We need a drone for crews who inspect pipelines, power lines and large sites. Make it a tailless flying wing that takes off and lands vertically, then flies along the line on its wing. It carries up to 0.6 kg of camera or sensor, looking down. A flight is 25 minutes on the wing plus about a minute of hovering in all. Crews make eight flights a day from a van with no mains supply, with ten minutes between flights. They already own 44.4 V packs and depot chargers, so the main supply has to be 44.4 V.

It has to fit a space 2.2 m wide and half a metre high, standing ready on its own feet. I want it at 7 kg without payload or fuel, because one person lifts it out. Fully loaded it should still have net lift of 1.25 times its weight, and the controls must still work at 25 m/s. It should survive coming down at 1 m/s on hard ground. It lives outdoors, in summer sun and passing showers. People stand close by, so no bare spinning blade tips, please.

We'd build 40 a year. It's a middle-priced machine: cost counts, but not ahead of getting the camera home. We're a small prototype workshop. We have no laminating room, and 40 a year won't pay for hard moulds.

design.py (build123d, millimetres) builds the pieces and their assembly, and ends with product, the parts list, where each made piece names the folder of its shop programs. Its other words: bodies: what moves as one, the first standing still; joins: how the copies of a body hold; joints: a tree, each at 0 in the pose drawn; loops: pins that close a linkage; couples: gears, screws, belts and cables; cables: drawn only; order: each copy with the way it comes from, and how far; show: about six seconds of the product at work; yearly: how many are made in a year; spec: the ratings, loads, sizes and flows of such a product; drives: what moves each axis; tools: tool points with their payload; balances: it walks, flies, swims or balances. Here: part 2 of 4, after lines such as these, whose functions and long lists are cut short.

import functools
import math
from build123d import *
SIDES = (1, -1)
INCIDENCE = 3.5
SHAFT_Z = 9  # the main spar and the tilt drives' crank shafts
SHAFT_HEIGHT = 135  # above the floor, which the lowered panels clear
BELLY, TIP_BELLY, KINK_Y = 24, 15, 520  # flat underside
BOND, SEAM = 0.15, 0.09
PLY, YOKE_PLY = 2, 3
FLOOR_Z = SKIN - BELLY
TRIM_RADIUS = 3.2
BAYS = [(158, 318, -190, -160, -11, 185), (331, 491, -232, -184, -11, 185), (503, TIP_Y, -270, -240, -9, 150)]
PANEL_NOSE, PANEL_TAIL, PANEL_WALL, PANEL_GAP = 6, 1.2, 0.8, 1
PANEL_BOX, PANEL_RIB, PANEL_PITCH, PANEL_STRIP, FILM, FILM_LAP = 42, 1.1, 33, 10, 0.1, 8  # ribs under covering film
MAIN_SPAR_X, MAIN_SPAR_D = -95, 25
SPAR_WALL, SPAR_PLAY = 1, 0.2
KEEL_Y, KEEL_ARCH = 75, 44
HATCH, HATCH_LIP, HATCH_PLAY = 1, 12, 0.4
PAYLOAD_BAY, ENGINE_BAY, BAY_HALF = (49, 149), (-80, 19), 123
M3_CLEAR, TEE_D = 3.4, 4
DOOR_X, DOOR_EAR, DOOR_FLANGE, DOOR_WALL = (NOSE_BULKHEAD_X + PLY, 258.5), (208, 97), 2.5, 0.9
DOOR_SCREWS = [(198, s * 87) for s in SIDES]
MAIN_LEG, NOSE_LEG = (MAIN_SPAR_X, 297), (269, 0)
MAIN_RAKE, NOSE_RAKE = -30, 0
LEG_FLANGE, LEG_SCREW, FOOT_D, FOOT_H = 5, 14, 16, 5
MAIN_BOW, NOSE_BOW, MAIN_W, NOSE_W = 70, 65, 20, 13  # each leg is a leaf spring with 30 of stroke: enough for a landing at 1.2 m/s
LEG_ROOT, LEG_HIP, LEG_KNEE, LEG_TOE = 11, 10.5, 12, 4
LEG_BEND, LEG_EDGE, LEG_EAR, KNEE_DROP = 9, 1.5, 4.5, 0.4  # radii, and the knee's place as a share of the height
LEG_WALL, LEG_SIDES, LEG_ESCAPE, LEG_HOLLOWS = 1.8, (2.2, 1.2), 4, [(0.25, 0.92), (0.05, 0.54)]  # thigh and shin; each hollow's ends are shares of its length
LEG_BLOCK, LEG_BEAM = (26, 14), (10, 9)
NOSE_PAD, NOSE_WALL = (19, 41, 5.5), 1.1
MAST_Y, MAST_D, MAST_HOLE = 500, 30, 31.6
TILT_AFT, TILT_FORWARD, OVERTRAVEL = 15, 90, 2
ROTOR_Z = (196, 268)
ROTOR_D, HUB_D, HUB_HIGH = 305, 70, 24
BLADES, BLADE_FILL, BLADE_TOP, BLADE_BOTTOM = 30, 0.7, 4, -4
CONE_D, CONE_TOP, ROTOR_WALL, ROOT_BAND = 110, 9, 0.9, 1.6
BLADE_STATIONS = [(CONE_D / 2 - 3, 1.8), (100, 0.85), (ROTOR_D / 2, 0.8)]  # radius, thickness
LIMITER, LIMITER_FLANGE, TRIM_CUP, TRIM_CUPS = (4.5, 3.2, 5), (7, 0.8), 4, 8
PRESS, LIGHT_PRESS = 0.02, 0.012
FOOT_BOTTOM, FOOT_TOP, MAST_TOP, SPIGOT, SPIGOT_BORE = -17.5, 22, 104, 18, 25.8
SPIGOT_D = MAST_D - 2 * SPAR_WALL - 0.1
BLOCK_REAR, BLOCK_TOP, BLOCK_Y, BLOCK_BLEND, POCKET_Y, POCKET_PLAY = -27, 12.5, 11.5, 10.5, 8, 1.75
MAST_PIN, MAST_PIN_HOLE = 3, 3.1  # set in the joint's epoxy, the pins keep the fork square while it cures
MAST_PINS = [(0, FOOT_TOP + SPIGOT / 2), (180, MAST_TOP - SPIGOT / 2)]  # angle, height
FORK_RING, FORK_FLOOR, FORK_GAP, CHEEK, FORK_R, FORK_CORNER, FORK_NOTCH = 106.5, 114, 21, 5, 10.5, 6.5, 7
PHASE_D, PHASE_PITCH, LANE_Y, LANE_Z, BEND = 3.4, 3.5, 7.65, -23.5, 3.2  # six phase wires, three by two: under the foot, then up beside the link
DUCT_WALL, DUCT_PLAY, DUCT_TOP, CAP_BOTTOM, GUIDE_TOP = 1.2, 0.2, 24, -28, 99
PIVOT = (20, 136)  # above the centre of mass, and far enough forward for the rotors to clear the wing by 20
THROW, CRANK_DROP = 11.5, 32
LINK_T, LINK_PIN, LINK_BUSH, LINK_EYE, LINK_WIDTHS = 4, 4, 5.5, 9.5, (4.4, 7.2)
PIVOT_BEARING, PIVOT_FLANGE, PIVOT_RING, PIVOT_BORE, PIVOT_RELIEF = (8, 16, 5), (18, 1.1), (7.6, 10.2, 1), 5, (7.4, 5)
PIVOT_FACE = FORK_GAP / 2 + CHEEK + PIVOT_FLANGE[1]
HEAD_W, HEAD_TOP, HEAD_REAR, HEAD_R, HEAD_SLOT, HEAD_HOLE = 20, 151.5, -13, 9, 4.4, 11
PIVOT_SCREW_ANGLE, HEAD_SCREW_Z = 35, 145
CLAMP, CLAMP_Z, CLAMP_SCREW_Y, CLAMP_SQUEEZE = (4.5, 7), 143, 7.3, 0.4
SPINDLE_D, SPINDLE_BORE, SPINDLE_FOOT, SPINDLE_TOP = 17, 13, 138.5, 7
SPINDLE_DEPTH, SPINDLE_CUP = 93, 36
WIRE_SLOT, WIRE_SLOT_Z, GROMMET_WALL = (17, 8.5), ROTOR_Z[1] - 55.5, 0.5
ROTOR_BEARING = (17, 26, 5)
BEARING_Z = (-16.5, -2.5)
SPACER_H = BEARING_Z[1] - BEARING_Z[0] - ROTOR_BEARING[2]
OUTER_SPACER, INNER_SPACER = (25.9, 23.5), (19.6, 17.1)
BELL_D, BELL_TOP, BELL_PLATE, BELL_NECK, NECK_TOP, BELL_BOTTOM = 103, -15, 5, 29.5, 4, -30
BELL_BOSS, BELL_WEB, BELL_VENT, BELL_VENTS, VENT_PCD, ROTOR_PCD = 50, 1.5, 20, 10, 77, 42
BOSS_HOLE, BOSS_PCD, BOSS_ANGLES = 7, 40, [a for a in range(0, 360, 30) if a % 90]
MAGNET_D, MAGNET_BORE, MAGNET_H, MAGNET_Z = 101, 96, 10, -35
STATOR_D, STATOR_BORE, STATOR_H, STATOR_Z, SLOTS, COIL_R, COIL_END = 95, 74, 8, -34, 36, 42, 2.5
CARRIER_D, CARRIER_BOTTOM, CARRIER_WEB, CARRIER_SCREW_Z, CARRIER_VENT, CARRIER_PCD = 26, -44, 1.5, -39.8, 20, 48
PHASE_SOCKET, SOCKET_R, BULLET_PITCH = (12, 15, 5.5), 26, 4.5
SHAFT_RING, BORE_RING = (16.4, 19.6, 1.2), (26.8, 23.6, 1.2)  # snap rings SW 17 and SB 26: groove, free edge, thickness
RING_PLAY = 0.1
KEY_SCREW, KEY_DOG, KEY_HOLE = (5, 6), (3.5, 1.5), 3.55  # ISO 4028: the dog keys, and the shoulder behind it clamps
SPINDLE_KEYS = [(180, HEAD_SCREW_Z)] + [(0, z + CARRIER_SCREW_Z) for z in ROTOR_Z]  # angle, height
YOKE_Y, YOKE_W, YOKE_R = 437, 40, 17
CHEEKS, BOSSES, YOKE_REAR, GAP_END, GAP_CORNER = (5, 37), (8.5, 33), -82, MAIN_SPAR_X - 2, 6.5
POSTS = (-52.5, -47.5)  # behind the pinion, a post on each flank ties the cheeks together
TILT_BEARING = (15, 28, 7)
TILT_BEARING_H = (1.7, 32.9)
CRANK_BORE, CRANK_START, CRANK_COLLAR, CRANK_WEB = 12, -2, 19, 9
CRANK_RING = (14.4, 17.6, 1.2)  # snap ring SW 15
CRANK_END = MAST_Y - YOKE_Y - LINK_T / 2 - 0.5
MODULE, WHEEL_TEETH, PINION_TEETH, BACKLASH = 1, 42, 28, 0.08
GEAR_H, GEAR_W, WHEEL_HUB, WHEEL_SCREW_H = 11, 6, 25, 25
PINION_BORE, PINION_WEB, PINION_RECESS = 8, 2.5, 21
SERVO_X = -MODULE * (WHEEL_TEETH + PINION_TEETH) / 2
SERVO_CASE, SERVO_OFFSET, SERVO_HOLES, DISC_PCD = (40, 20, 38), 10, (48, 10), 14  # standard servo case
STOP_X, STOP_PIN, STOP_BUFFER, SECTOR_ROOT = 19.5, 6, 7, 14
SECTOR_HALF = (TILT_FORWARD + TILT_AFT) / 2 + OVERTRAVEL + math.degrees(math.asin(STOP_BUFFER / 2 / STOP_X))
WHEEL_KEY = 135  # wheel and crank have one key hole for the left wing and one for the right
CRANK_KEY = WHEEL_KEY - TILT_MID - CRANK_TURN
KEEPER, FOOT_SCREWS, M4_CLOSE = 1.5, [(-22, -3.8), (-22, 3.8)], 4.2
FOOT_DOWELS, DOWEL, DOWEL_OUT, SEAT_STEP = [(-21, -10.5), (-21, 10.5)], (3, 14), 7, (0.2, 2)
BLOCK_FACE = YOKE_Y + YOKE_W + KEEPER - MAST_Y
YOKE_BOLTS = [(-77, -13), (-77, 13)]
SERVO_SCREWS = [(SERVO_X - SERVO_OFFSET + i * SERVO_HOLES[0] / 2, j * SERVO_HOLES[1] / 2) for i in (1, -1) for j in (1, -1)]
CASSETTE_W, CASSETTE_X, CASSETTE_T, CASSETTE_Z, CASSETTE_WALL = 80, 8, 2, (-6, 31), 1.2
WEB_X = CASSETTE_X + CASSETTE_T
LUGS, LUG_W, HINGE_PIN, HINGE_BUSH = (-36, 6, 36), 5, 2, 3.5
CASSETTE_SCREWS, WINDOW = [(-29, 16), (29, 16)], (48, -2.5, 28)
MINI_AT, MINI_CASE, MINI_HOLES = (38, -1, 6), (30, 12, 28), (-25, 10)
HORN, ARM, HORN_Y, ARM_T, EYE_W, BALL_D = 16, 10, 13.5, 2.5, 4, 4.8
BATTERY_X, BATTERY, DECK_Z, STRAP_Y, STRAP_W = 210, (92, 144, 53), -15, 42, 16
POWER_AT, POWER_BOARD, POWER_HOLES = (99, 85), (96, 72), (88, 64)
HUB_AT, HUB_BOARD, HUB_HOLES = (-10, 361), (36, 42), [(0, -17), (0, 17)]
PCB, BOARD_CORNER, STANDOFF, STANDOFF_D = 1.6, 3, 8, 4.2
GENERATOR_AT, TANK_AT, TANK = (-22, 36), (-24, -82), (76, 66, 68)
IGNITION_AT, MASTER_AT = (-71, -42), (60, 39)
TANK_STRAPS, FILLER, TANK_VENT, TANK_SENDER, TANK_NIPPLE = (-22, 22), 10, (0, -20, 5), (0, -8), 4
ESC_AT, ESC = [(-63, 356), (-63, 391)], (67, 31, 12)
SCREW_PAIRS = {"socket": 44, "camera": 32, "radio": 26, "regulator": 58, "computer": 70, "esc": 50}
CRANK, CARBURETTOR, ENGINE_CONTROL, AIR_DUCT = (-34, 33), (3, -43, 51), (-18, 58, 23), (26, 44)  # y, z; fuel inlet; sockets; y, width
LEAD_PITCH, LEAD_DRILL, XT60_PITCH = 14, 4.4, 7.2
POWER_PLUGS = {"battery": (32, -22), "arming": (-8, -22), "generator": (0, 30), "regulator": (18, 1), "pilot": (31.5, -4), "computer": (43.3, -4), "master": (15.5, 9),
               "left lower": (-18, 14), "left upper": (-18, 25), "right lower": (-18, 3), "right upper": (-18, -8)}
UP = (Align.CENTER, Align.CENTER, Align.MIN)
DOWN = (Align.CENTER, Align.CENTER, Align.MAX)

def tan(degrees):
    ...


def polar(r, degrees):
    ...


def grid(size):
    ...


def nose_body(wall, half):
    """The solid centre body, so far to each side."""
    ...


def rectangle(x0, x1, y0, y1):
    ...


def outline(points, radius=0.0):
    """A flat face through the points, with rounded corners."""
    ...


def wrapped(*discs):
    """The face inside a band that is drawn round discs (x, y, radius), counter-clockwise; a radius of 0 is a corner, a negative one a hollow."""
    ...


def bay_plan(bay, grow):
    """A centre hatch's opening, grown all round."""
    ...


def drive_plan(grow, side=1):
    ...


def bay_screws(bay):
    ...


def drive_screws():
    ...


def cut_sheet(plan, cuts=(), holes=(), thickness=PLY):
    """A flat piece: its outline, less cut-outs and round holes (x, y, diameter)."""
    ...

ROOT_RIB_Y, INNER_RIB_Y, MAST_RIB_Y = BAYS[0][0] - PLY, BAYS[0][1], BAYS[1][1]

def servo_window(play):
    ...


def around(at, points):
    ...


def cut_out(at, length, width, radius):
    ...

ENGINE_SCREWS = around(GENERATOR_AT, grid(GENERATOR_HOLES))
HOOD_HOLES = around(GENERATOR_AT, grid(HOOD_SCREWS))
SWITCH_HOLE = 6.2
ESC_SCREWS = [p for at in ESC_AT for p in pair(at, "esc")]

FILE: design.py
def make_engine_hatch():
    inlets = [cut_out((x, 4), 7, 38, 3.4) for x in range(-70, 12, 12)]  # with the dorsal opening, they feed the fan and drain the bay
    outlet = cut_out((GENERATOR_AT[0], GENERATOR_AT[1] + AIR_DUCT[0]), AIR_DUCT[1] + 4, AIR_DUCT[1] + 4, 7)
    straps = [cut_out((TANK_AT[0] + x, TANK_AT[1] + s * (TANK[1] / 2 + 0.5)), STRAP_W + 2, 3, 1.4) for x in TANK_STRAPS for s in SIDES]
    spigots = [(*TANK_AT, FILLER + 1), (*around(TANK_AT, [TANK_VENT[:2]])[0], TANK_VENT[2] + 1)]
    holes = [(x, y, M3_CLEAR) for x, y in bay_screws(ENGINE_BAY) + ENGINE_SCREWS + HOOD_HOLES] + [(*IGNITION_AT, SWITCH_HOLE)] + spigots
    return cut_sheet(bay_plan(ENGINE_BAY, HATCH_LIP - HATCH_PLAY), inlets + [outlet] + straps, holes, HATCH)


def make_drive_hatch():
    holes = [(x, y, M3_CLEAR) for x, y in drive_screws() + ESC_SCREWS] + [(x, y, STANDOFF_D) for x, y in around(HUB_AT, HUB_HOLES)]
    windows = [cut_out(at, SCREW_PAIRS["esc"] - 10, ESC[1] - 7, 4) for at in ESC_AT]  # the controllers' heat sinks lie in the open air
    return cut_sheet(drive_plan(HATCH_LIP - HATCH_PLAY), windows, holes, HATCH)


def leg_end(at, rake):
    """Where a leg's foot sticks on, from the middle of its flange: level with the floor."""
    lean = math.radians(INCIDENCE)
    z = SHAFT_Z + (FOOT_H - SHAFT_HEIGHT - (at[0] + rake) * math.sin(lean)) / math.cos(lean)
    return Pos(rake, 0, z + BELLY) * Rot(0, INCIDENCE, 0)


def make_leg(at, rake, flange, bow, width):
    """A leaf spring, with its knee forward; thigh and shin are hollow, and the powder leaves through their sides."""
    end, radius = leg_end(at, rake), LEG_BEND + LEG_KNEE / 2
    hip = Vector(flange / 2, -LEG_HIP / 2, LEG_HIP / 2)
    toe = Vector(rake, end.position.Z + LEG_TOE / 2 + 1.5, LEG_TOE / 2)
    knee = (rake + bow - radius, KNEE_DROP * toe.Y)
    bend = []  # where thigh and shin run into the knee
    for (x, z, _), way in ((hip, -1), (toe, 1)):
        angle = math.degrees(math.atan2(z - knee[1], x - knee[0]) + way * math.acos(radius / math.dist((x, z), knee)))
        bend.append(Vector(*knee, LEG_KNEE / 2) + Vector(polar(radius, angle)))
    hollows = [[a + (b - a) * share for share in shares] for (a, b), shares in zip(((hip, bend[0]), (bend[1], toe)), LEG_HOLLOWS)]
    with BuildPart() as part:
        with BuildSketch(Plane.XZ) as leaf:
            add(wrapped(tuple(hip), (*knee, -LEG_BEND), tuple(toe), (*knee, LEG_BEND + LEG_KNEE)))
            add(outline([(hip.X, 0), (-hip.X, 0), (-hip.X, -LEG_FLANGE), (hip.X, -LEG_ROOT)]))
            fillet(leaf.vertices().sort_by_distance((hip.X, -LEG_ROOT))[0], LEG_BEND)
        extrude(amount=width / 2, both=True)
        fillet(part.edges().group_by(Axis.Y)[0] + part.edges().group_by(Axis.Y)[-1], LEG_EDGE)
        ears = [(0, LEG_SCREW, LEG_EAR), *((-hip.X, s * (width / 2 - LEG_EDGE), 0) for s in SIDES)]
        extrude(wrapped(*ears, *((-x, -y, r) for x, y, r in ears)), LEG_FLANGE, dir=(0, 0, -1))
        with Locations(end):
            Cylinder(FOOT_D / 2, 3, align=UP)
        with Locations((0, LEG_SCREW), (0, -LEG_SCREW)):
            Cylinder(M3_CLEAR / 2, LEG_FLANGE, align=DOWN, mode=Mode.SUBTRACT)
        for ends, side in zip(hollows, LEG_SIDES):
            extrude(Plane.XZ * wrapped(*((x, z, r - LEG_WALL) for x, z, r in ends)), width / 2 - side, both=True, mode=Mode.SUBTRACT)
        with BuildSketch(Plane.XZ):
            with Locations(*[(x, z) for ends in hollows for x, z, _ in ends]):
                Circle(LEG_ESCAPE / 2)
        extrude(amount=width, both=True, mode=Mode.SUBTRACT)
    return part.part


def make_main_leg():
    return make_leg(MAIN_LEG, MAIN_RAKE, LEG_BLOCK[0] - 2, MAIN_BOW, MAIN_W)


def make_nose_leg():
    return make_leg(NOSE_LEG, NOSE_RAKE, NOSE_PAD[0] - 1, NOSE_BOW, NOSE_W)


def make_leg_block():
    (length, width), (beam_w, beam_h) = LEG_BLOCK, LEG_BEAM
    with BuildPart() as part:
        with BuildSketch(Plane.XZ):
            with Locations((0, SHAFT_Z - FLOOR_Z)):
                Circle(MAIN_SPAR_D / 2 + 2)
            Rectangle(length, SHAFT_Z - FLOOR_Z, align=(Align.CENTER, Align.MIN))
            with Locations((0, SHAFT_Z - FLOOR_Z)):
                Circle((MAIN_SPAR_D + SPAR_PLAY) / 2, mode=Mode.SUBTRACT)
            with Locations((0, 11)):
                RectangleRounded(length - 7, 12, 5, mode=Mode.SUBTRACT)
        extrude(amount=width / 2, both=True)
        Box(length, MAIN_W, 2.5, align=UP)
        with BuildSketch():  # one beam through the block carries both inserts
            SlotOverall(2 * LEG_SCREW + beam_w, beam_w, rotation=90)
        extrude(amount=beam_h)
        with Locations((0, LEG_SCREW), (0, -LEG_SCREW)):
            Cylinder(2, beam_h, align=UP, mode=Mode.SUBTRACT)  # for M3 heat-set inserts
    return part.part


STRAP_LOOP = (BATTERY[0] + 0.6, BATTERY[2] + DOOR_WALL)


def make_battery_door():
    """A piece of the belly, with the deck on which the battery is strapped between four stops."""
    (rear, front), half, wall = (DOOR_X[0] + HATCH_PLAY, DOOR_X[1] - HATCH_PLAY), KEEL_Y - HATCH_PLAY, DOOR_WALL
    ends = [BATTERY_X - s * STRAP_LOOP[0] / 2 for s in SIDES]
    lane = (STRAP_Y - STRAP_W / 2 - 1, STRAP_Y + STRAP_W / 2 + 1)
    ribs = (-wall / 2, lane[0] / 2, lane[0] - wall, lane[1], half - 2 * wall)
    with BuildPart(mode=Mode.PRIVATE) as cells:  # open at the front; a strap passes through one on each side
        for s in SIDES:
            for a, b in zip(ribs, ribs[1:]):
                extrude(Pos(0, 0, DECK_Z - wall) * outline(rectangle(ends[0] - 2 * (b == lane[1]), front + 1, s * (a + wall), s * b)), -BELLY)
        with BuildPart(mode=Mode.INTERSECT):
            add(nose_body(wall + 0.1, ROOT_RIB_Y))
    with BuildPart() as part:
        add(nose_body(0, ROOT_RIB_Y))
        plan = outline(rectangle(rear, front, -half, half))
        extrude(Pos(0, 0, DECK_Z) * plan.fillet_2d(TRIM_RADIUS, plan.vertices().group_by(Axis.X)[-1]), -BELLY, mode=Mode.INTERSECT)
        add(cells.part, mode=Mode.SUBTRACT)
        for s in SIDES:
            for x0, x1 in ((rear - 1, ends[0]), (ends[1], front + 1)):
                extrude(Pos(0, 0, DECK_Z) * outline(rectangle(x0, x1, s * lane[0], s * lane[1])), -2 * wall, mode=Mode.SUBTRACT)
            extrude(Pos(0, 0, DECK_Z) * outline(rectangle(rear, front - 12, s * (BATTERY[1] / 2 + 0.5), s * (half - 0.6))), 8)
            ear = outline(rectangle(rear, DOOR_EAR[0] - HATCH_PLAY, s * (half - 6), s * (DOOR_EAR[1] - HATCH_PLAY)), TRIM_RADIUS)
            extrude(Pos(0, 0, FLOOR_Z) * ear, -DOOR_FLANGE)
        for x0, x1 in ((rear, ends[0]), (ends[1], front)):
            extrude(Pos(0, 0, DECK_Z) * outline(rectangle(x0, x1, 2 - lane[0], lane[0] - 2)), 12)
        with Locations(*DOOR_SCREWS):
            Cylinder(M3_CLEAR / 2, 2 * BELLY, align=DOWN, mode=Mode.SUBTRACT)
    return part.part


# ---------------------------------------------------------------- panels and their cassettes
def panel_side(bay, x, way, wall=0.0):
    """The height of a panel's upper or lower face at x from the hinge, so far inside."""
    return way * (PANEL_NOSE - wall) + (0.5 - bay[4] + way * (PANEL_TAIL / 2 - PANEL_NOSE)) * x / -bay[5]


def panel_wedge(bay, front, rear, wall=0.0):
    return outline([(x, panel_side(bay, x, way, wall)) for x, way in ((front, 1), (rear, 1), (rear, -1), (front, -1))])


def make_panel(bay):
    chord, half = bay[5], (bay[1] - bay[0]) / 2 - PANEL_GAP
    cells = round(2 * half / PANEL_PITCH)
    pitch = (2 * half - PANEL_RIB) / cells
    with BuildPart() as part:
        with BuildSketch(Plane.XZ):  # a closed box takes the torque
            Circle(PANEL_NOSE)
            add(panel_wedge(bay, 0, -chord))
            Circle(PANEL_NOSE - PANEL_WALL, mode=Mode.SUBTRACT)
            add(panel_wedge(bay, 0, PANEL_WALL - PANEL_BOX, PANEL_WALL), mode=Mode.SUBTRACT)
        extrude(amount=half, both=True)
        with BuildSketch():  # bays between the ribs
            with Locations(((PANEL_STRIP - chord - PANEL_BOX) / 2, 0)), GridLocations(1, pitch, 1, cells):
                RectangleRounded(chord - PANEL_BOX - PANEL_STRIP, pitch - PANEL_RIB, 3)
        extrude(amount=BELLY, both=True, mode=Mode.SUBTRACT)
        for y in LUGS:  # knuckles on both sides of each lug
            with BuildSketch(Plane.XZ.offset(-y)):
                Circle(PANEL_NOSE - 0.3)
                add(panel_wedge(bay, 0, -8, 0.3))
            extrude(amount=LUG_W / 2 + 3.5, both=True)
            with Locations((0.5, y, 0)):
                Box(2 * PANEL_NOSE + 1, LUG_W + 0.8, 4 * PANEL_NOSE, mode=Mode.SUBTRACT)
        with BuildSketch(Plane.XZ.offset(-HORN_Y)):  # horn, on a rib through the box
            Circle(PANEL_NOSE - 0.3)
            add(panel_wedge(bay, 0, 0.4 - PANEL_BOX, 0.3))
            add(outline([(3.5, HORN), (-2.4, HORN + 2.4), (-22, panel_side(bay, -22, 1, 0.5)), (0, PANEL_NOSE - 0.5), (3.5, 4.2)]))
            with Locations((0, HORN)):
                Circle(3.6)
                Circle(1.1, mode=Mode.SUBTRACT)
        extrude(amount=ARM_T)
        Cylinder(HINGE_PIN / 2 + 0.1, 2 * half, rotation=(90, 0, 0), mode=Mode.SUBTRACT)  # the pin is bonded in
    return part.part


def make_panel_film(bay):
    with BuildPart() as part:
        with BuildSketch(Plane.XZ):
            add(panel_wedge(bay, FILM_LAP - PANEL_BOX, -bay[5] - FILM, -FILM))
            add(panel_wedge(bay, 0, -bay[5]), mode=Mode.SUBTRACT)
        extrude(amount=(bay[1] - bay[0]) / 2 - PANEL_GAP, both=True)
    return part.part


def make_inner_panel():
    return make_panel(BAYS[0])


def make_outer_panel():
    return make_panel(BAYS[2])


def make_cassette():
    (x, y, z), wall = MINI_AT, CASSETTE_WALL
    low, high = (z + s * (MINI_CASE[1] / 2 + 0.2) for s in (-1, 1))
    front, half = x + MINI_HOLES[1] + 3, WINDOW[0] / 2 - 0.5
    with BuildPart() as part:
        with BuildSketch(Plane.YZ.offset(CASSETTE_X)):
            add(outline(rectangle(-CASSETTE_W / 2, CASSETTE_W / 2, *CASSETTE_Z), 2))
            add(outline(rectangle(HORN_Y - 8, HORN_Y + 7.5, 9, 24), 2), mode=Mode.SUBTRACT)
            with Locations(*CASSETTE_SCREWS):
                Circle(M3_CLEAR / 2, mode=Mode.SUBTRACT)
        extrude(amount=CASSETTE_T)
        for at in LUGS:
            with BuildSketch(Plane.XZ.offset(-at)):
                Circle(4)
                Rectangle(CASSETTE_X, 8, align=(Align.MIN, Align.CENTER))
                Circle(HINGE_BUSH / 2 + 0.1, mode=Mode.SUBTRACT)  # the bushes are bonded in line, on the pin
            extrude(amount=LUG_W / 2, both=True)
        # a closed box round the servo: floor, roof, outer wall and two posts, braced to the plate's top
        extrude(Pos(0, 0, low) * outline([(WEB_X, -half), (front, -half), (front, y), (WEB_X, HORN_Y + 6)]), -wall)
        extrude(Pos(0, 0, high) * outline(rectangle(WEB_X, front, -half, y)), wall)
        for at, bottom_z in ((-half, low), (y - wall, high)):
            with BuildSketch(Plane.XZ.offset(-at)):
                add(outline([(WEB_X, bottom_z), (front, bottom_z), (front, high + wall), (x, high + wall), (WEB_X, WINDOW[2] - 1)]))
            extrude(amount=-wall)
        for a, b in ((WEB_X, x + MINI_HOLES[0] + 2.3), (x + MINI_HOLES[1] - 2.3, front)):
            extrude(Pos(0, 0, low) * outline(rectangle(a, b, y - 9, y)), high - low)
        with Locations(*[(x + a, y, z) for a in MINI_HOLES]):
            Cylinder(0.9, 20, rotation=(90, 0, 0), mode=Mode.SUBTRACT)
        with Locations((x - 4, -half, z)):  # the servo's lead and its plug
            Cylinder(5, 4, rotation=(90, 0, 0), mode=Mode.SUBTRACT)
    return part.part


def make_hinge_pin():
    with BuildPart() as part:
        Cylinder(HINGE_PIN / 2, CASSETTE_W + 4)
    return part.part


# ---------------------------------------------------------------- tilt drive
def turned(profile):
    """A half section of (radius, height) points, ready to revolve about Z."""
    return Plane.XZ * outline(profile)


def pointing(angle, height):
    """On the Z axis, with its own Z pointing outward."""
    return Pos(0, 0, height) * Rot(0, 0, angle) * Rot(0, 90, 0)


def gear_plan(teeth):
    """Involute teeth of 20 degrees, one of them on +X."""
    pitch = MODULE * teeth / 2
    base, root, tip = pitch * math.cos(math.radians(20)), pitch - 1.25 * MODULE, pitch + MODULE
    involute = lambda r: math.degrees(math.tan(a := math.acos(min(base / r, 1))) - a)
    half = lambda r: 90 / teeth - math.degrees(BACKLASH / 2 / pitch) + involute(pitch) - involute(r)
    radii, edges = (root, pitch, tip), []
    for k in range(teeth):
        at = 360 * k / teeth
        edges += [Edge.make_three_point_arc(*(polar(r, at - half(r)) for r in radii)),
                  Edge.make_three_point_arc(*(polar(tip, at + way * half(tip)) for way in (-1, 0, 1))),
                  Edge.make_three_point_arc(*(polar(r, at + half(r)) for r in radii[::-1])),
                  Edge.make_three_point_arc(*(polar(root, at + a) for a in (half(root), 180 / teeth, 360 / teeth - half(root))))]
    return Face(Wire(edges))


def yoke_plan(nose):
    spar_r = MAIN_SPAR_D / 2 + 2.5
    run = YOKE_REAR - MAIN_SPAR_X
    x, y = polar(spar_r, math.degrees(math.atan2(YOKE_R, run) + math.acos(spar_r / math.hypot(YOKE_R, run))))
    with BuildSketch() as plan:
        Circle(YOKE_R)
        add(outline([(0, YOKE_R), (YOKE_REAR, YOKE_R), (MAIN_SPAR_X + x, y), (MAIN_SPAR_X + x, -y), (YOKE_REAR, -YOKE_R), (0, -YOKE_R)]))
        with Locations((MAIN_SPAR_X, 0)):
            Circle(spar_r)
        if nose:
            lean = math.degrees(math.acos((YOKE_R - 5) / STOP_X))
            flank = [polar(YOKE_R, lean), around((STOP_X, 0), [polar(5, lean)])[0]]
            add(outline(flank + [(x, -y) for x, y in flank[::-1]]))
            with Locations((STOP_X, 0)):
                Circle(5)
    return plan.sketch


def yoke_gaps():
    """The room for the gears between the cheeks, and the room behind the posts, drawn in x and height."""
    lower = [(2 * STOP_X, BOSSES[0]), (-25, BOSSES[0]), (-32, CHEEKS[0]), (POSTS[1], CHEEKS[0])]
    face = outline(lower + [(POSTS[1], BOSSES[1]), (2 * STOP_X, BOSSES[1])])
    return face.fillet_2d(GAP_CORNER, [v for v in face.vertices() if v.X < -30]), outline(rectangle(GAP_END, POSTS[0], *CHEEKS), GAP_CORNER)


def yoke_window():
    return outline(rectangle(YOKE_REAR + 10, SERVO_X + 10.5, -11, 11), 10.5)


def make_yoke():
    with BuildPart() as part:
        extrude(yoke_plan(False), YOKE_W)
        extrude(yoke_plan(True), BOSSES[0])
        for gap in yoke_gaps():
            extrude(Plane.XZ * gap, 2 * YOKE_R, both=True, mode=Mode.SUBTRACT)
        extrude(servo_window(0.2), YOKE_W / 2, mode=Mode.SUBTRACT)
        extrude(Pos(0, 0, BOSSES[0]) * yoke_window(), YOKE_W, mode=Mode.SUBTRACT)
        seat = (TILT_BEARING[1] - PRESS) / 2  # N7 for two 6902 bearings
        step = [(r, BOSSES[0] + s * SEAT_STEP[1] / 2) for r, s in ((seat, -1), (seat + SEAT_STEP[0], -1), (seat + SEAT_STEP[0], 1), (seat, 1))]  # starts the inboard one square
        revolve(turned([(0, 0), (seat - 1.5, 0), (seat - 1.5, TILT_BEARING_H[0]), (seat, TILT_BEARING_H[0]), *step, (seat, YOKE_W - 0.4), (seat + 0.4, YOKE_W), (0, YOKE_W)]), Axis.Z, mode=Mode.SUBTRACT)
        spar = (MAIN_SPAR_D + SPAR_PLAY) / 2
        lead_in = turned([(0, 0), (spar + 0.6, 0), (spar, 0.6), (spar, YOKE_W), (0, YOKE_W)])
        revolve(Pos(MAIN_SPAR_X, 0) * lead_in, Axis((MAIN_SPAR_X, 0, 0), (0, 0, 1)), mode=Mode.SUBTRACT)
        with Locations(*[(x, y, YOKE_W) for x, y in FOOT_DOWELS]):
            Cylinder((DOWEL[0] - PRESS) / 2, YOKE_W / 4, align=DOWN, mode=Mode.SUBTRACT)
        with Locations((STOP_X, 0)):
            Cylinder((STOP_PIN - PRESS) / 2, BOSSES[0], align=UP, mode=Mode.SUBTRACT)
        with Locations(*SERVO_SCREWS, *YOKE_BOLTS):
            Cylinder(1.5, YOKE_W / 4, align=UP, mode=Mode.SUBTRACT)
        with Locations(*[(x, y, YOKE_W) for x, y in FOOT_SCREWS]):
            Cylinder(2, YOKE_W / 4, align=DOWN, mode=Mode.SUBTRACT)
    return part.part


def make_bearing_keeper():
    with BuildSketch() as plan:
        Circle(YOKE_R - 0.5)
        add(outline(rectangle(BLOCK_REAR, 0, 0.5 - YOKE_R, YOKE_R - 0.5)))
        fillet(plan.vertices().group_by(Axis.X)[0], 4)
    holes = [(x, y, M4_CLOSE + 0.3) for x, y in FOOT_SCREWS] + [(x, y, DOWEL[0] + 0.3) for x, y in FOOT_DOWELS]
    return cut_sheet(plan.sketch, holes=[(0, 0, TILT_BEARING[1] - 3)] + holes, thickness=KEEPER)


def crank_profile():
    r, collar = TILT_BEARING[0] / 2 - 0.005, CRANK_COLLAR / 2 - 0.5
    wide, groove, shoulder = CRANK_RING[2] + RING_PLAY, TILT_BEARING_H[0], TILT_BEARING_H[1] + TILT_BEARING[2]
    return [(r - 0.5, CRANK_START), (r, CRANK_START + 0.5), (r, groove - wide), (CRANK_RING[0] / 2, groove - wide), (CRANK_RING[0] / 2, groove), (r, groove),
            (r, shoulder), (collar, shoulder), (collar, CRANK_END)]


def crank_web():
    return wrapped((0, 0, CRANK_COLLAR / 2), (-THROW, 0, LINK_EYE / 2))


def make_tilt_crank():
    with BuildPart() as part:
        revolve(turned(bored(crank_profile(), CRANK_BORE, 0.5)), Axis.Z)
        with BuildSketch(Plane.XY.offset(CRANK_END)):
            add(crank_web())
            Circle(CRANK_BORE / 2 + 1, mode=Mode.SUBTRACT)
            with Locations((-THROW, 0)):
                Circle((LINK_PIN - PRESS) / 2, mode=Mode.SUBTRACT)
        extrude(amount=-CRANK_WEB)
        with Locations(*[pointing(s * CRANK_KEY, WHEEL_SCREW_H) for s in SIDES]):
            Cylinder(KEY_HOLE / 2, CRANK_COLLAR, align=UP, mode=Mode.SUBTRACT)
    return part.part


def wheel_profile():
    start, end = TILT_BEARING_H[0] + TILT_BEARING[2], TILT_BEARING_H[1]
    boss, hub, tip = CRANK_COLLAR / 2, WHEEL_HUB / 2, MODULE * (WHEEL_TEETH / 2 + 1)
    return [(boss, start), (boss, GEAR_H), (tip, GEAR_H), (tip, GEAR_H + GEAR_W), (hub, GEAR_H + GEAR_W), (hub, end - 3), (boss, end - 3), (boss, end)]


def sector_gap():
    """The part of the wheel that never meshes is cut away; its flanks meet the stop."""
    far = 2 * STOP_X
    with BuildSketch() as plan:
        add(outline([(0, 0), polar(far, -SECTOR_HALF), (far, 0), polar(far, SECTOR_HALF)]))
        Circle(SECTOR_ROOT, mode=Mode.SUBTRACT)
        fillet([v for v in plan.vertices() if abs(v.Y) > 1 and math.hypot(v.X, v.Y) < STOP_X], 3.5)
    return plan.sketch


def bored(profile, d, edge=0.4):
    """Closes an outside profile with a through bore that has a lead-in at each end."""
    low, high = profile[0][1], profile[-1][1]
    return profile + [(d / 2 + edge, high), (d / 2, high - edge), (d / 2, low + edge), (d / 2 + edge, low)]


def make_sector_wheel():
    with BuildPart() as part:
        revolve(turned(bored(wheel_profile(), TILT_BEARING[0] + 0.02)), Axis.Z)
        extrude(gear_plan(WHEEL_TEETH), YOKE_W, mode=Mode.INTERSECT)
        extrude(sector_gap(), YOKE_W, mode=Mode.SUBTRACT)
        with Locations(*[pointing(s * WHEEL_KEY, WHEEL_SCREW_H) for s in SIDES]):
            Cylinder(KEY_SCREW[0] / 2, WHEEL_HUB, align=UP, mode=Mode.SUBTRACT)
    return part.part


def make_pinion():
    with BuildPart() as part:
        extrude(gear_plan(PINION_TEETH), GEAR_W)
        Cylinder(PINION_BORE / 2, GEAR_W, align=UP, mode=Mode.SUBTRACT)
        with Locations((0, 0, PINION_WEB)):
            Cylinder(PINION_RECESS / 2, GEAR_W, align=UP, mode=Mode.SUBTRACT)
        with PolarLocations(DISC_PCD / 2, 4):  # the standard servo disc: M3 on a 14 circle
            Cylinder(1.6, GEAR_W, align=UP, mode=Mode.SUBTRACT)
    return part.part


# ---------------------------------------------------------------- masts and tilt joints
CRANK_EYE = polar(THROW, 180 + CRANK_DROP)
HEAD_EYE = around(PIVOT, [CRANK_EYE])[0]
LINK_LENGTH = math.hypot(*PIVOT)


def spigot_profile(shoulder, way):
    """What is bonded into the mast tube, from its shoulder up or down."""
    r, end = SPIGOT_D / 2, shoulder + way * SPIGOT
    return [(0, shoulder), (r, shoulder), (r, end - way * 0.5), (r - 0.5, end), (0, end)]


def foot_plan():
    """The mast's circle, and the block behind it that is screwed to the yoke."""
    r = MAST_D / 2
    blend = 180 - math.degrees(math.asin((BLOCK_Y + BLOCK_BLEND) / (r + BLOCK_BLEND)))
    flank = math.degrees(math.atan2(BLOCK_FACE, -r) + math.acos(r / math.hypot(r, BLOCK_FACE)))
    start = (polar(r + BLOCK_BLEND, blend)[0], BLOCK_Y)
    with BuildSketch() as plan:
        with BuildLine():
            Polyline(start, (BLOCK_REAR, BLOCK_Y), (BLOCK_REAR, BLOCK_FACE), (-r, BLOCK_FACE), polar(r, flank))
            ThreePointArc(polar(r, flank), (r, 0), polar(r, blend))
            RadiusArc(polar(r, blend), start, BLOCK_BLEND)
        make_face()
    return plan.sketch


def crank_room():
    """What the crank sweeps from stop to stop, drawn in x and z."""
    eye = LINK_EYE / 2 + POCKET_PLAY
    high, low = (polar(THROW, 180 + CRANK_DROP - tilt) for tilt in (TILT_FORWARD + OVERTRAVEL, -TILT_AFT - OVERTRAVEL))
    return wrapped((0, 0, CRANK_COLLAR / 2 + 1), (*high, eye), (0, 0, THROW + eye), (*low, eye))


def foot_holes(holes):
    """The yoke's screws or dowels as the upright foot sees them, in x and z."""
    return [tuple(Vector(p).rotate(Axis.Z, INCIDENCE))[:2] for p in holes]


@functools.cache
def make_left_mast_foot():
    with BuildPart() as part:
        extrude(Pos(0, 0, FOOT_BOTTOM) * foot_plan(), BLOCK_TOP - FOOT_BOTTOM)
        with Locations((0, 0, BLOCK_TOP)):
            Cylinder(MAST_D / 2, FOOT_TOP - BLOCK_TOP, rotation=(0, 0, 180), align=UP)
        revolve(turned(spigot_profile(FOOT_TOP, 1)), Axis.Z)
        Cylinder(SPIGOT_BORE / 2, MAST_TOP, mode=Mode.SUBTRACT)
        extrude(Plane.XZ.offset(-POCKET_Y) * crank_room(), MAST_D + POCKET_Y, mode=Mode.SUBTRACT)
        with Locations(Plane.XZ), Locations(*foot_holes(FOOT_SCREWS)):
            Cylinder(M4_CLOSE / 2, 2 * MAST_D, mode=Mode.SUBTRACT)
        with Locations(Plane.XZ), Locations(*foot_holes(FOOT_DOWELS)):  # reamed for the dowels, which take the shear
            Cylinder(DOWEL[0] / 2 + 0.01, 2 * MAST_D, mode=Mode.SUBTRACT)
        with Locations(pointing(*MAST_PINS[0])):
            Cylinder(MAST_PIN_HOLE / 2, MAST_D, align=UP, mode=Mode.SUBTRACT)
    return part.part


def make_right_mast_foot():
    return mirror(make_left_mast_foot(), Plane.XZ)


def cable_way(play):
    """The section of the passage for six phase wires."""
    with BuildSketch() as section:
        RectangleRounded(2 * PHASE_PITCH + PHASE_D + 2 * play, PHASE_PITCH + PHASE_D + 2 * play, PHASE_D / 2 + play)
    return section.sketch


DUCT_RADIUS, DUCT_HALF = BEND * PHASE_D + PHASE_PITCH / 2, (PHASE_PITCH + PHASE_D) / 2 + DUCT_PLAY + DUCT_WALL


def make_foot_cap():
    """Closes the foot from below, leads the phase wires round the crank, and keeps the link on its pin."""
    inner = DUCT_RADIUS - DUCT_HALF
    y, z = LANE_Y - DUCT_RADIUS, LANE_Z + DUCT_RADIUS
    with BuildPart() as part:
        with BuildPart():
            with Locations((0, 0, FOOT_BOTTOM)):
                Cylinder(SPIGOT_BORE / 2 - BOND, DUCT_TOP - FOOT_BOTTOM, align=UP)
            extrude(Plane.YZ * outline(rectangle(y - 3 * inner, y + inner, z - inner, MAST_TOP), inner), MAST_D, both=True, mode=Mode.SUBTRACT)
        with Locations((0, 0, CAP_BOTTOM)):
            Cylinder(MAST_D / 2, FOOT_BOTTOM - CAP_BOTTOM, align=UP)
        fillet(part.edges().group_by(Axis.Z)[0], 1.5)
        with BuildLine(Plane.YZ) as path:
            FilletPolyline((LANE_Y, DUCT_TOP + 1), (LANE_Y, LANE_Z), (-MAST_D, LANE_Z), radius=DUCT_RADIUS)
        sweep(Pos(0, LANE_Y, DUCT_TOP + 1) * cable_way(DUCT_PLAY), path.wire(), mode=Mode.SUBTRACT)
        with Locations((-10, 0, FOOT_BOTTOM), (10, 0, FOOT_BOTTOM)):  # pockets, and a drain in each
            Box(5, 12, FOOT_BOTTOM - CAP_BOTTOM - 1.5, align=DOWN, mode=Mode.SUBTRACT)
            Cylinder(1, MAST_D, align=DOWN, mode=Mode.SUBTRACT)
    return part.part


def make_cable_guide():
    """Grips the phase wires, so that nothing slides in the mast; above it they are free."""
    low = MAST_TOP - SPIGOT
    with BuildPart() as part:
        with Locations((0, 0, low)):
            Cylinder(SPIGOT_BORE / 2 - BOND, GUIDE_TOP - low, align=UP)
        split(bisect_by=Plane.ZX.offset(LANE_Y - DUCT_HALF))
        extrude(Pos(0, LANE_Y) * cable_way(-0.1), 2 * GUIDE_TOP, mode=Mode.SUBTRACT)
    return part.part


def make_wire_clamp():
    """Squeezes the lower motor's three wires against the back of the head."""
    with BuildPart() as part:
        Box(CLAMP[1], HEAD_W, CLAMP[0], align=UP)
        fillet(part.edges().filter_by(Axis.Z), 1)
        Box(CLAMP[1], 3 * PHASE_PITCH, PHASE_D - CLAMP_SQUEEZE, align=UP, mode=Mode.SUBTRACT)
        with Locations((0, CLAMP_SCREW_Y), (0, -CLAMP_SCREW_Y)):
            Cylinder(1.15, CLAMP[0], align=UP, mode=Mode.SUBTRACT)
    return part.part


def fork_plan():
    half, front = FORK_GAP / 2 + CHEEK, PIVOT[0] + FORK_R + 0.5
    return wrapped((0, 0, MAST_D / 2), (5, -half, 0), (front, -half, 0), (front, half, 0), (5, half, 0))

def fork_side():
    """The cheeks and the ring that they stand on, drawn in x and z."""
    with BuildSketch() as side:
        add(wrapped((-4, MAST_TOP, 0), (MAST_D / 2 + 1, MAST_TOP, 0), (*PIVOT, FORK_R), (*HEAD_EYE, LINK_PIN + 0.5)))
        add(outline(rectangle(-MAST_D / 2 - 1, MAST_D / 2, MAST_TOP, FORK_RING)))
        fillet([v for v in side.vertices() if abs(v.Y - FORK_RING) < 0.01 and abs(v.X) < 5], FORK_CORNER)
    return side.sketch


def fork_gaps():
    """The room between the cheeks, and the notch for the link, drawn in y and z."""
    return (outline(rectangle(-FORK_GAP / 2, FORK_GAP / 2, FORK_FLOOR, HEAD_TOP + 4), FORK_CORNER),
            outline(rectangle(-FORK_NOTCH / 2, FORK_NOTCH / 2, MAST_TOP + 1, FORK_FLOOR + 8), FORK_NOTCH / 2 - 0.2))


def make_fork():
    seat, face = (PIVOT_BEARING[1] - LIGHT_PRESS) / 2, FORK_GAP / 2 + CHEEK  # M7 for two flanged 688 bearings
    half = [(seat, face - 0.3), (seat + 0.3, face), (0, face)]
    gap, notch = fork_gaps()
    with BuildPart() as part:
        extrude(Plane.XZ * fork_side(), MAST_D, both=True)
        extrude(fork_plan(), HEAD_TOP, mode=Mode.INTERSECT)
        revolve(turned(spigot_profile(MAST_TOP, -1)), Axis.Z)
        Cylinder(SPIGOT_BORE / 2, HEAD_TOP, align=UP, mode=Mode.SUBTRACT)
        extrude(Plane.YZ * gap, 2 * MAST_D, both=True, mode=Mode.SUBTRACT)
        extrude(Plane.YZ * notch, MAST_D, mode=Mode.SUBTRACT)
        seats = outline(half + [(r, -y) for r, y in half[::-1]])
        revolve(Pos(PIVOT[0], 0, PIVOT[1]) * seats, Axis((PIVOT[0], 0, PIVOT[1]), (0, 1, 0)), mode=Mode.SUBTRACT)
        with Locations(Plane.XZ), Locations(HEAD_EYE):  # the head's pin is pressed in and out through these
            Cylinder(LINK_PIN / 2 + 0.25, 2 * MAST_D, mode=Mode.SUBTRACT)
        with Locations(pointing(*MAST_PINS[1])):
            Cylinder(MAST_PIN_HOLE / 2, MAST_D, align=UP, mode=Mode.SUBTRACT)
    return part.part


def link_plan():
    end, middle = (width / 2 for width in LINK_WIDTHS)
    half = [(0, end), (0.4 * LINK_LENGTH, middle), (0.6 * LINK_LENGTH, middle), (LINK_LENGTH, end)]
    with BuildSketch() as plan:
        add(outline(half + [(x, -y) for x, y in half[::-1]]))
        with Locations((0, 0), (LINK_LENGTH, 0)):
            Circle(LINK_EYE / 2)
        fillet([v for v in plan.vertices() if abs(v.Y) > 1 and abs(v.X - LINK_LENGTH / 2) > 0.4 * LINK_LENGTH], 2)
    return plan.sketch


def make_tilt_link():
    return cut_sheet(link_plan(), holes=[(x, 0, LINK_BUSH) for x in (0, LINK_LENGTH)], thickness=LINK_T)  # H7 for wrapped bushes, which bring their own press


def head_side():
    r = 4
    return wrapped((*HEAD_EYE, LINK_EYE / 2 + 0.25), (*PIVOT, HEAD_R), (-HEAD_REAR - r, HEAD_TOP - r, r), (HEAD_REAR + r, HEAD_TOP - r, r), (HEAD_REAR + r, SPINDLE_FOOT + 1, r))


HEAD_SLOT_TOP = HEAD_EYE[1] + LINK_EYE / 2 + 0.6
PIVOT_SCREW = Pos(PIVOT[0], 0, PIVOT[1]) * Rot(0, 90 - PIVOT_SCREW_ANGLE, 0)
CLAMP_PLACE, CLAMP_TAP = Pos(HEAD_REAR, 0, CLAMP_Z) * Rot(0, -90, 0), (5, 6.5)


def make_head():
    seat = SPINDLE_D / 2 + 0.01
    with BuildPart() as part:
        extrude(Plane.XZ * head_side(), HEAD_W / 2, both=True)
        with Locations(Plane.XZ):
            for centre, d in ((PIVOT, PIVOT_BEARING[0] + 0.01), (HEAD_EYE, LINK_PIN - PRESS)):
                with Locations(centre):
                    Cylinder(d / 2, HEAD_W, mode=Mode.SUBTRACT)
        revolve(turned([(0, MAST_TOP), (HEAD_HOLE / 2, MAST_TOP), (HEAD_HOLE / 2, SPINDLE_FOOT), (seat, SPINDLE_FOOT), (seat, HEAD_TOP - 0.3), (seat + 0.3, HEAD_TOP), (0, HEAD_TOP)]), Axis.Z, mode=Mode.SUBTRACT)
        with Locations((0, 0, HEAD_SLOT_TOP)):
            Box(3 * MAST_D, HEAD_SLOT, MAST_D, align=DOWN, mode=Mode.SUBTRACT)
        for place, d in ((PIVOT_SCREW, 4), (pointing(*SPINDLE_KEYS[0]), KEY_SCREW[0])):
            with Locations(place):
                Cylinder(d / 2, MAST_D, align=UP, mode=Mode.SUBTRACT)
        with Locations(*[CLAMP_PLACE * Pos(0, s * CLAMP_SCREW_Y) for s in SIDES]):
            Cylinder(1, CLAMP_TAP[0], align=DOWN, mode=Mode.SUBTRACT)
            Cylinder(0.8, CLAMP_TAP[1], align=DOWN, mode=Mode.SUBTRACT)
    return part.part


def pivot_profile():
    """From the snap ring's end to the head."""
    r, face, (relief, wide) = PIVOT_BEARING[0] / 2 - 0.005, PIVOT_FACE, PIVOT_RELIEF
    groove, end = (-face - PIVOT_RING[2] - RING_PLAY, -face), -face - 2.7
    points = [(r - 0.4, end), (r, end + 0.4)]
    for (low, high), d in ((groove, PIVOT_RING[0]), ((-wide / 2, wide / 2), relief)):
        points += [(r, low), (d / 2, low), (d / 2, high), (r, high)]
    return points + [(r, face), (r + 1.2, face), (r + 1.2, face + 1.5)]


def make_pivot_shaft():
    with BuildPart() as part:
        revolve(turned(bored(pivot_profile(), PIVOT_BORE, 0.3)), Axis.Z)
    return part.part


# ---------------------------------------------------------------- rotor heads
def spindle_profile():
    r, end = SPINDLE_D / 2 - 0.005, ROTOR_Z[1] + SPINDLE_TOP
    points = [(r - 0.5, SPINDLE_FOOT), (r, SPINDLE_FOOT + 0.5)]
    for z in ROTOR_Z:
        low = z + BEARING_Z[1] + ROTOR_BEARING[2]
        high = low + SHAFT_RING[2] + RING_PLAY
        points += [(r, low), (SHAFT_RING[0] / 2, low), (SHAFT_RING[0] / 2, high), (r, high)]
    return points + [(r, end - 0.8), (r - 0.8, end)]


def make_spindle():
    profile, bore = spindle_profile(), SPINDLE_BORE / 2
    floor, end = SPINDLE_FOOT + SPINDLE_DEPTH, profile[-1][1]
    with BuildPart() as part:
        cup = [(bore + 0.5, end), (bore, end - 0.5), (bore, end - SPINDLE_CUP), (0, end - SPINDLE_CUP - bore * tan(20))]
        revolve(turned(profile + cup + [(0, floor + bore * tan(20)), (bore, floor), (bore, SPINDLE_FOOT + 0.5), (bore + 0.5, SPINDLE_FOOT)]), Axis.Z)
        with BuildSketch(Plane.YZ):
            with Locations((0, WIRE_SLOT_Z)):
                SlotOverall(*WIRE_SLOT, rotation=90)
        extrude(amount=-SPINDLE_D, mode=Mode.SUBTRACT)
        with Locations(*[pointing(*key) for key in SPINDLE_KEYS]):
            Cylinder(KEY_HOLE / 2, SPINDLE_D, align=UP, mode=Mode.SUBTRACT)
    return part.part


def carrier_profile():
    seat, boss, hub = STATOR_BORE / 2 - 0.02, INNER_SPACER[0] / 2, CARRIER_D / 2
    web, rim = STATOR_Z - CARRIER_WEB, STATOR_Z + STATOR_H
    return [(hub - 0.5, CARRIER_BOTTOM), (hub, CARRIER_BOTTOM + 0.5), (hub, web), (seat + 1.3, web), (seat + 1.3, STATOR_Z), (seat, STATOR_Z),
            (seat, rim - 0.5), (seat - 0.5, rim), (boss, rim), (boss, BEARING_Z[0])]


CARRIER_RECESS = (INNER_SPACER[0] / 2 + 0.5, STATOR_BORE / 2 - CARRIER_WEB)


def make_stator_carrier():
    with BuildPart() as part:
        revolve(turned(bored(carrier_profile(), SPINDLE_D + 0.02, 0.3)), Axis.Z)
        revolve(turned(rectangle(*CARRIER_RECESS, STATOR_Z, BEARING_Z[0])), Axis.Z, mode=Mode.SUBTRACT)
        with Locations((0, 0, STATOR_Z)), PolarLocations(CARRIER_PCD / 2, 6, 30):
            Cylinder(CARRIER_VENT / 2, CARRIER_WEB, align=DOWN, mode=Mode.SUBTRACT)
        with Locations(pointing(0, CARRIER_SCREW_Z)):
            Cylinder(KEY_SCREW[0] / 2, CARRIER_D, align=UP, mode=Mode.SUBTRACT)
    return part.part


def bell_outside():
    r, boss, neck, web = BELL_D / 2, BELL_BOSS / 2, BELL_NECK / 2, BELL_TOP - BELL_PLATE + BELL_WEB
    return [(r, BELL_BOTTOM), (r, web - 0.5), (r - 0.5, web), (boss + 2, web), (boss, BELL_TOP), (neck, BELL_TOP), (neck, NECK_TOP - 0.5), (neck - 0.5, NECK_TOP)]


def bell_inside():
    """From the open end: magnet seat, plate, bearing seat (M7 for two 6803) and its shoulder."""
    magnet, seat, plate = MAGNET_D / 2 + 0.03, (ROTOR_BEARING[1] - LIGHT_PRESS) / 2, BELL_TOP - BELL_PLATE
    shoulder = BEARING_Z[1] + ROTOR_BEARING[2]
    return [(magnet, BELL_BOTTOM), (magnet, MAGNET_Z + MAGNET_H), (magnet - 0.6, MAGNET_Z + MAGNET_H), (magnet - 0.6, plate), (seat + 0.4, plate), (seat, plate + 0.4),
            (seat, shoulder), (seat - 1.2, shoulder), (seat - 1.2, NECK_TOP)]


def make_motor_bell():
    with BuildPart() as part:
        revolve(turned(bell_outside() + bell_inside()[::-1]), Axis.Z)
        with Locations((0, 0, BEARING_Z[0])):
            Cylinder(BORE_RING[0] / 2, BORE_RING[2] + RING_PLAY, align=DOWN, mode=Mode.SUBTRACT)
        with Locations((0, 0, BELL_TOP)):
            with PolarLocations(ROTOR_PCD / 2, 4):
                Cylinder(1.5, BELL_PLATE, align=DOWN, mode=Mode.SUBTRACT)
            with PolarLocations(VENT_PCD / 2, BELL_VENTS):
                Cylinder(BELL_VENT / 2, BELL_PLATE, align=DOWN, mode=Mode.SUBTRACT)
            with Locations(*[polar(BOSS_PCD / 2, angle) for angle in BOSS_ANGLES]):
                Cylinder(BOSS_HOLE / 2, BELL_PLATE, align=DOWN, mode=Mode.SUBTRACT)
    return part.part


def make_outer_spacer():
    return make_tube(*OUTER_SPACER, SPACER_H)


def make_inner_spacer():
    return make_tube(*INNER_SPACER, SPACER_H)


def blade_section(r, wall):
    """A cambered plate at radius r; the leading edge is high and on +Y."""
    half, rise = BLADE_FILL * r * tan(180 / BLADES), BLADE_TOP - BLADE_BOTTOM
    thick = wall * math.hypot(1, (rise - wall) / half / 2)
    line = [(half, BLADE_TOP), (0, BLADE_TOP - 0.38 * (rise - thick)), (-half, BLADE_BOTTOM + thick)]
    back, face = [(r, y, z) for y, z in line], [(r, y, z - thick) for y, z in line[::-1]]
    return Wire([Edge.make_three_point_arc(*back), Edge.make_line(back[-1], face[0]), Edge.make_three_point_arc(*face), Edge.make_line(face[-1], back[0])])


ROTOR_PILOT, PILOT_DEPTH = BELL_NECK + 0.03, 6  # bored after sintering, so that a rotor sits on its bell as it sat on the balancer


@functools.cache
def make_ccw_rotor():
    rim, hub, cone, wall = ROTOR_D / 2, HUB_D / 2, CONE_D / 2, ROTOR_WALL
    with BuildPart() as blade:
        add(Solid.make_loft([blade_section(*station) for station in BLADE_STATIONS], ruled=True))
        Cylinder(rim - wall / 2, HUB_HIGH, mode=Mode.INTERSECT)
        Cylinder(cone - wall / 2, HUB_HIGH, mode=Mode.SUBTRACT)
    with BuildPart() as part:
        pilot = ROTOR_PILOT / 2
        revolve(turned([(pilot, 0), (hub - wall, 0), (hub - wall, HUB_HIGH), (hub, HUB_HIGH), (hub, CONE_TOP), (cone, BLADE_TOP + 0.3), (cone, BLADE_BOTTOM - 0.3),
                        (cone - ROOT_BAND, BLADE_BOTTOM - 0.3), (cone - ROOT_BAND, BLADE_TOP - 0.4), (hub, CONE_TOP - 1.1), (hub, -1.5), (pilot + 1.5, -1.5), (pilot + 1.5, -PILOT_DEPTH), (pilot, -PILOT_DEPTH)]), Axis.Z)
        revolve(turned(rectangle(rim - wall, rim, BLADE_BOTTOM - 0.3, BLADE_TOP + 0.3)), Axis.Z)
        with PolarLocations(0, BLADES):
            add(blade.part)
        with PolarLocations(0, 4):  # screw posts, each with a rib out to the hub's wall
            add(extrude(turned([(ROTOR_PCD / 2, -1), (hub - 0.3, -1), (hub - 0.3, -3), (ROTOR_PCD / 2, BELL_TOP + 1)]), wall, both=True, mode=Mode.PRIVATE))
        with PolarLocations(ROTOR_PCD / 2, 4):
            Cylinder(LIMITER_FLANGE[0] / 2 + 1.4, -BELL_TOP, align=DOWN)
            Cylinder(LIMITER_FLANGE[0] / 2 + 0.2, -BELL_TOP - LIMITER[2], align=DOWN, mode=Mode.SUBTRACT)
            Cylinder(LIMITER[0] / 2 + 0.05, -BELL_TOP, align=DOWN, mode=Mode.SUBTRACT)  # steel sleeves take the screws' preload
        # cups for tungsten putty, with which each rotor is trimmed to grade G6.3
        with Locations((0, 0, BLADE_BOTTOM - 0.3)), PolarLocations(cone - ROOT_BAND - TRIM_CUP / 2 - 0.3, TRIM_CUPS):
            Cylinder(TRIM_CUP / 2 + 0.9, BLADE_TOP - BLADE_BOTTOM + 0.7, align=UP)
            Cylinder(TRIM_CUP / 2, BLADE_TOP - BLADE_BOTTOM - 0.5, align=UP, mode=Mode.SUBTRACT)
        with PolarLocations(hub - 9, 4, 45):  # cooling and drain holes
            Cylinder(4, 2, align=DOWN, mode=Mode.SUBTRACT)
    return part.part


def make_cw_rotor():
    return mirror(make_ccw_rotor(), Plane.XZ)


# ---------------------------------------------------------------- boards
def make_power_board():
    plan = outline(rectangle(-POWER_BOARD[0] / 2, POWER_BOARD[0] / 2, -POWER_BOARD[1] / 2, POWER_BOARD[1] / 2), BOARD_CORNER)
    leads = [(x + s * LEAD_PITCH / 2, y, LEAD_DRILL) for x, y in (POWER_PLUGS["battery"], POWER_PLUGS["arming"]) for s in SIDES]
    return cut_sheet(plan, holes=[(x, y, 3.2) for x, y in grid(POWER_HOLES)] + leads, thickness=PCB)


def make_hub_board():
    plan = outline(rectangle(-HUB_BOARD[0] / 2, HUB_BOARD[0] / 2, -HUB_BOARD[1] / 2, HUB_BOARD[1] / 2), BOARD_CORNER)
    return cut_sheet(plan, holes=[(x, y, 3.2) for x, y in HUB_HOLES], thickness=PCB)


# ---------------------------------------------------------------- bought parts
def make_tube(d, bore, length):
    with BuildPart() as part:
        Cylinder(d / 2, length, align=UP)
        Cylinder(bore / 2, length, align=UP, mode=Mode.SUBTRACT)
    return part.part


def make_spar(d, length):
    return make_tube(d, d - 2 * SPAR_WALL, length)


def make_mast_tube():
    with BuildPart() as part:
        add(make_spar(MAST_D, MAST_TOP - FOOT_TOP))
        with Locations(*[pointing(angle, z - FOOT_TOP) for angle, z in MAST_PINS]):
            Cylinder(MAST_PIN_HOLE / 2, MAST_D, align=UP, mode=Mode.SUBTRACT)
    return part.part


def make_screw(d, length, head, high, dome=False, point=0.0):
    crest = [(head / 2, 0.15 * high), (0.45 * head, 0.45 * high), (0.25 * head, high)] if dome else [(head / 2, 0.9 * high), (0.45 * head, high)]
    tip = [(0.2, -length), (d / 2, point - length)] if point else [(0.38 * d, -length), (d / 2, 0.12 * d - length)]
    with BuildPart() as part:
        revolve(turned([(0, -length), *tip, (d / 2, 0), (head / 2, 0), *crest, (0, high)]), Axis.Z)
        with BuildSketch(Plane.XY.offset(high)):
            RegularPolygon((0.33 if dome else 0.4) * d, 6, major_radius=False)
        extrude(amount=-0.55 * high, mode=Mode.SUBTRACT)
    return part.part


def make_cap_screw(d, length):
    return make_screw(d, length, {2: 3.8, 3: 5.5, 4: 7}[d], d)


def make_button_screw(d, length):
    return make_screw(d, length, 1.9 * d, 0.55 * d, dome=True)


def make_tapping_screw(d, length):
    return make_screw(d, length, 1.9 * d, 0.83 * d, dome=True, point=0.8 * d)


def make_set_screw(d, length):
    with BuildPart() as part:
        revolve(turned([(0, -length), (0.38 * d, -length), (d / 2, 0.12 * d - length), (d / 2, 0), (0, 0)]), Axis.Z)
        with BuildSketch():
            RegularPolygon(d / 4, 6, major_radius=False)
        extrude(amount=-0.58 * d, mode=Mode.SUBTRACT)
    return part.part


def make_key_screw():
    (d, length), (dog, out) = KEY_SCREW, KEY_DOG
    with BuildPart() as part:
        revolve(turned([(0, -out), (dog / 2, -out), (dog / 2, 0), (d / 2 - 0.4, 0), (d / 2, 0.4), (d / 2, length - out), (0, length - out)]), Axis.Z)
        with BuildSketch(Plane.XY.offset(length - out)):
            RegularPolygon(d / 4, 6, major_radius=False)
        extrude(amount=-2, mode=Mode.SUBTRACT)
    return part.part


def make_thumb_screw():
    with BuildPart() as part:
        revolve(turned([(0, -8), (1.2, -8), (1.5, -7.7), (1.5, 0), (3.5, 0), (3.5, 3), (6, 3), (6, 6), (5.5, 6.5), (0, 6.5)]), Axis.Z)
        with Locations((0, 0, 3)), PolarLocations(6.2, 18):
            Cylinder(0.6, 4, align=UP, mode=Mode.SUBTRACT)
    return part.part


def make_lock_nut(d, flats, thread, high):
    with BuildPart() as part:
        with BuildSketch():
            RegularPolygon(flats / 2, 6, major_radius=False)
        extrude(amount=thread)
        Cylinder(0.45 * flats, high, align=UP)
        Cylinder(d / 2, high, align=UP, mode=Mode.SUBTRACT)
    return part.part


def make_limiter():
    with BuildPart() as part:
        add(make_tube(*LIMITER))
        with Locations((0, 0, LIMITER[2])):
            add(make_tube(LIMITER_FLANGE[0], LIMITER[1], LIMITER_FLANGE[1]))
    return part.part


def make_ring_grommet(hole, bore, sheet):
    lip = hole / 2 + 1.2
    with BuildPart() as part:
        revolve(turned([(bore / 2, -1), (lip, -1), (lip, 0), (hole / 2, 0), (hole / 2, sheet), (lip, sheet), (lip, sheet + 1), (bore / 2, sheet + 1)]), Axis.Z)
    return part.part


def make_tee_nut():
    with BuildPart() as part:
        Cylinder(4.5, 0.8, align=UP)
        Cylinder(TEE_D / 2, PLY - 0.2, align=DOWN)
        Cylinder(1.5, 2 * PLY, mode=Mode.SUBTRACT)
    return part.part


def make_insert():
    with BuildPart() as part:
        Cylinder(2, 4, align=DOWN)
        Cylinder(1.5, 4, align=DOWN, mode=Mode.SUBTRACT)
    return part.part


def make_dowel(d, length):
    with BuildPart() as part:
        Cylinder(d / 2, length, align=UP)
        chamfer(part.edges().filter_by(GeomType.CIRCLE), d / 10)
    return part.part


def make_bearing_ring(size, outer):
    bore, outside, width = size
    split_d = bore + 0.32 * (outside - bore)
    return make_tube(outside, split_d + 0.2, width) if outer else make_tube(split_d, bore, width)


def make_flanged_ring():
    with BuildPart() as part:
        add(make_bearing_ring(PIVOT_BEARING, True))
        add(make_tube(PIVOT_FLANGE[0], PIVOT_BEARING[1] - 1, PIVOT_FLANGE[1]))
    return part.part


def make_snap_ring(size):
    with BuildPart() as part:
        add(make_tube(max(size[:2]), min(size[:2]), size[2]))
        Box(size[0], min(0.2 * size[0], 3), 4, align=(Align.MIN, Align.CENTER, Align.CENTER), mode=Mode.SUBTRACT)
    return part.part


def make_grommet():
    """Rubber edging for a wire slot, flush with the spindle so that a motor slides over it."""
    with BuildPart() as part:
        with BuildSketch(Plane.YZ):
            SlotOverall(*WIRE_SLOT, rotation=90)
        extrude(amount=SPINDLE_D)
        Cylinder(SPINDLE_D / 2 - 0.1, 2 * WIRE_SLOT[0], mode=Mode.INTERSECT)
        Cylinder(SPINDLE_BORE / 2, 2 * WIRE_SLOT[0], mode=Mode.SUBTRACT)
        with BuildSketch(Plane.YZ):
            SlotOverall(*(size - 2 * GROMMET_WALL for size in WIRE_SLOT), rotation=90)
        extrude(amount=SPINDLE_D, mode=Mode.SUBTRACT)
    return part.part


def make_foot():
    with BuildPart() as part:
        Cone(0.42 * FOOT_D, FOOT_D / 2, FOOT_H, align=DOWN)
    return part.part


BUNDLE = [polar(PHASE_PITCH / math.sqrt(3), angle) for angle in (60, 180, 300)]  # three wires that lie together


def make_head_grommet():
    with BuildPart() as part:
        Cylinder(HEAD_HOLE / 2, 3, align=DOWN)
        Cylinder(SPINDLE_BORE / 2 - 0.3, 1, align=UP)
        Cylinder(PHASE_D / 2, 20, mode=Mode.SUBTRACT)
        with Locations(*BUNDLE):
            Cylinder(PHASE_D / 2, 20, mode=Mode.SUBTRACT)
    return part.part


def make_phase_socket():
    """Three bullet sockets side by side, with the motor's tails that reach the winding."""
    length, width, height = PHASE_SOCKET
    with BuildPart() as part:
        with Locations((-SOCKET_R, 0, 0)):
            Box(length, width, height, align=(Align.MAX, Align.CENTER, Align.MAX))
        with Locations((-SOCKET_R - length, 0, CARRIER_WEB - COIL_END)):
            Box(COIL_R + 2 - SOCKET_R - length, 3 * PHASE_PITCH, PHASE_D, align=(Align.MAX, Align.CENTER, Align.MAX))
        with Locations(*[(-SOCKET_R, k * BULLET_PITCH, -height / 2) for k in (-1, 0, 1)]):
            Cylinder(PHASE_D / 2, 2, rotation=(0, 90, 0), mode=Mode.SUBTRACT)
    return part.part


def make_stator():
    with BuildPart() as part:
        with BuildSketch():
            Circle(STATOR_D / 2)
            with PolarLocations(STATOR_D / 2, SLOTS, 180 / SLOTS):
                Rectangle(17, 1.4, mode=Mode.SUBTRACT)
            Circle(STATOR_BORE / 2, mode=Mode.SUBTRACT)
        extrude(amount=STATOR_H)
        with Locations((0, 0, STATOR_H / 2)), PolarLocations(COIL_R, SLOTS):
            Box(6, 3.8, STATOR_H + 2 * COIL_END)
    return part.part


def make_tilt_servo():
    length, width, height = SERVO_CASE
    with BuildPart() as part:
        with BuildSketch(Plane.XY.offset(8.5)):
            with Locations((-SERVO_OFFSET, 0)):
                RectangleRounded(length, width, 2)
        extrude(amount=-height)
        with BuildSketch():
            with Locations((-SERVO_OFFSET, 0)):
                RectangleRounded(SERVO_HOLES[0] + 6, width - 1, 2)
                with Locations(*grid(SERVO_HOLES)):
                    Circle(M3_CLEAR / 2, mode=Mode.SUBTRACT)
        extrude(amount=-2.5)
        Cylinder(6.5, 9.5, align=UP)
        with Locations((0, 0, 4)):
            Cylinder(3.05, 6, align=UP, mode=Mode.SUBTRACT)
    return part.part


def make_servo_disc():
    face = YOKE_PLY + GEAR_H
    with BuildPart() as part:
        revolve(turned([(0, 4), (3, 4), (3, face - 3.8), (9.7, face - 3.8), (9.7, face), (3.98, face), (3.98, face + 2), (0, face + 2)]), Axis.Z)
        with PolarLocations(DISC_PCD / 2, 4):
            Cylinder(1.5, 2 * face, align=UP, mode=Mode.SUBTRACT)
    return part.part
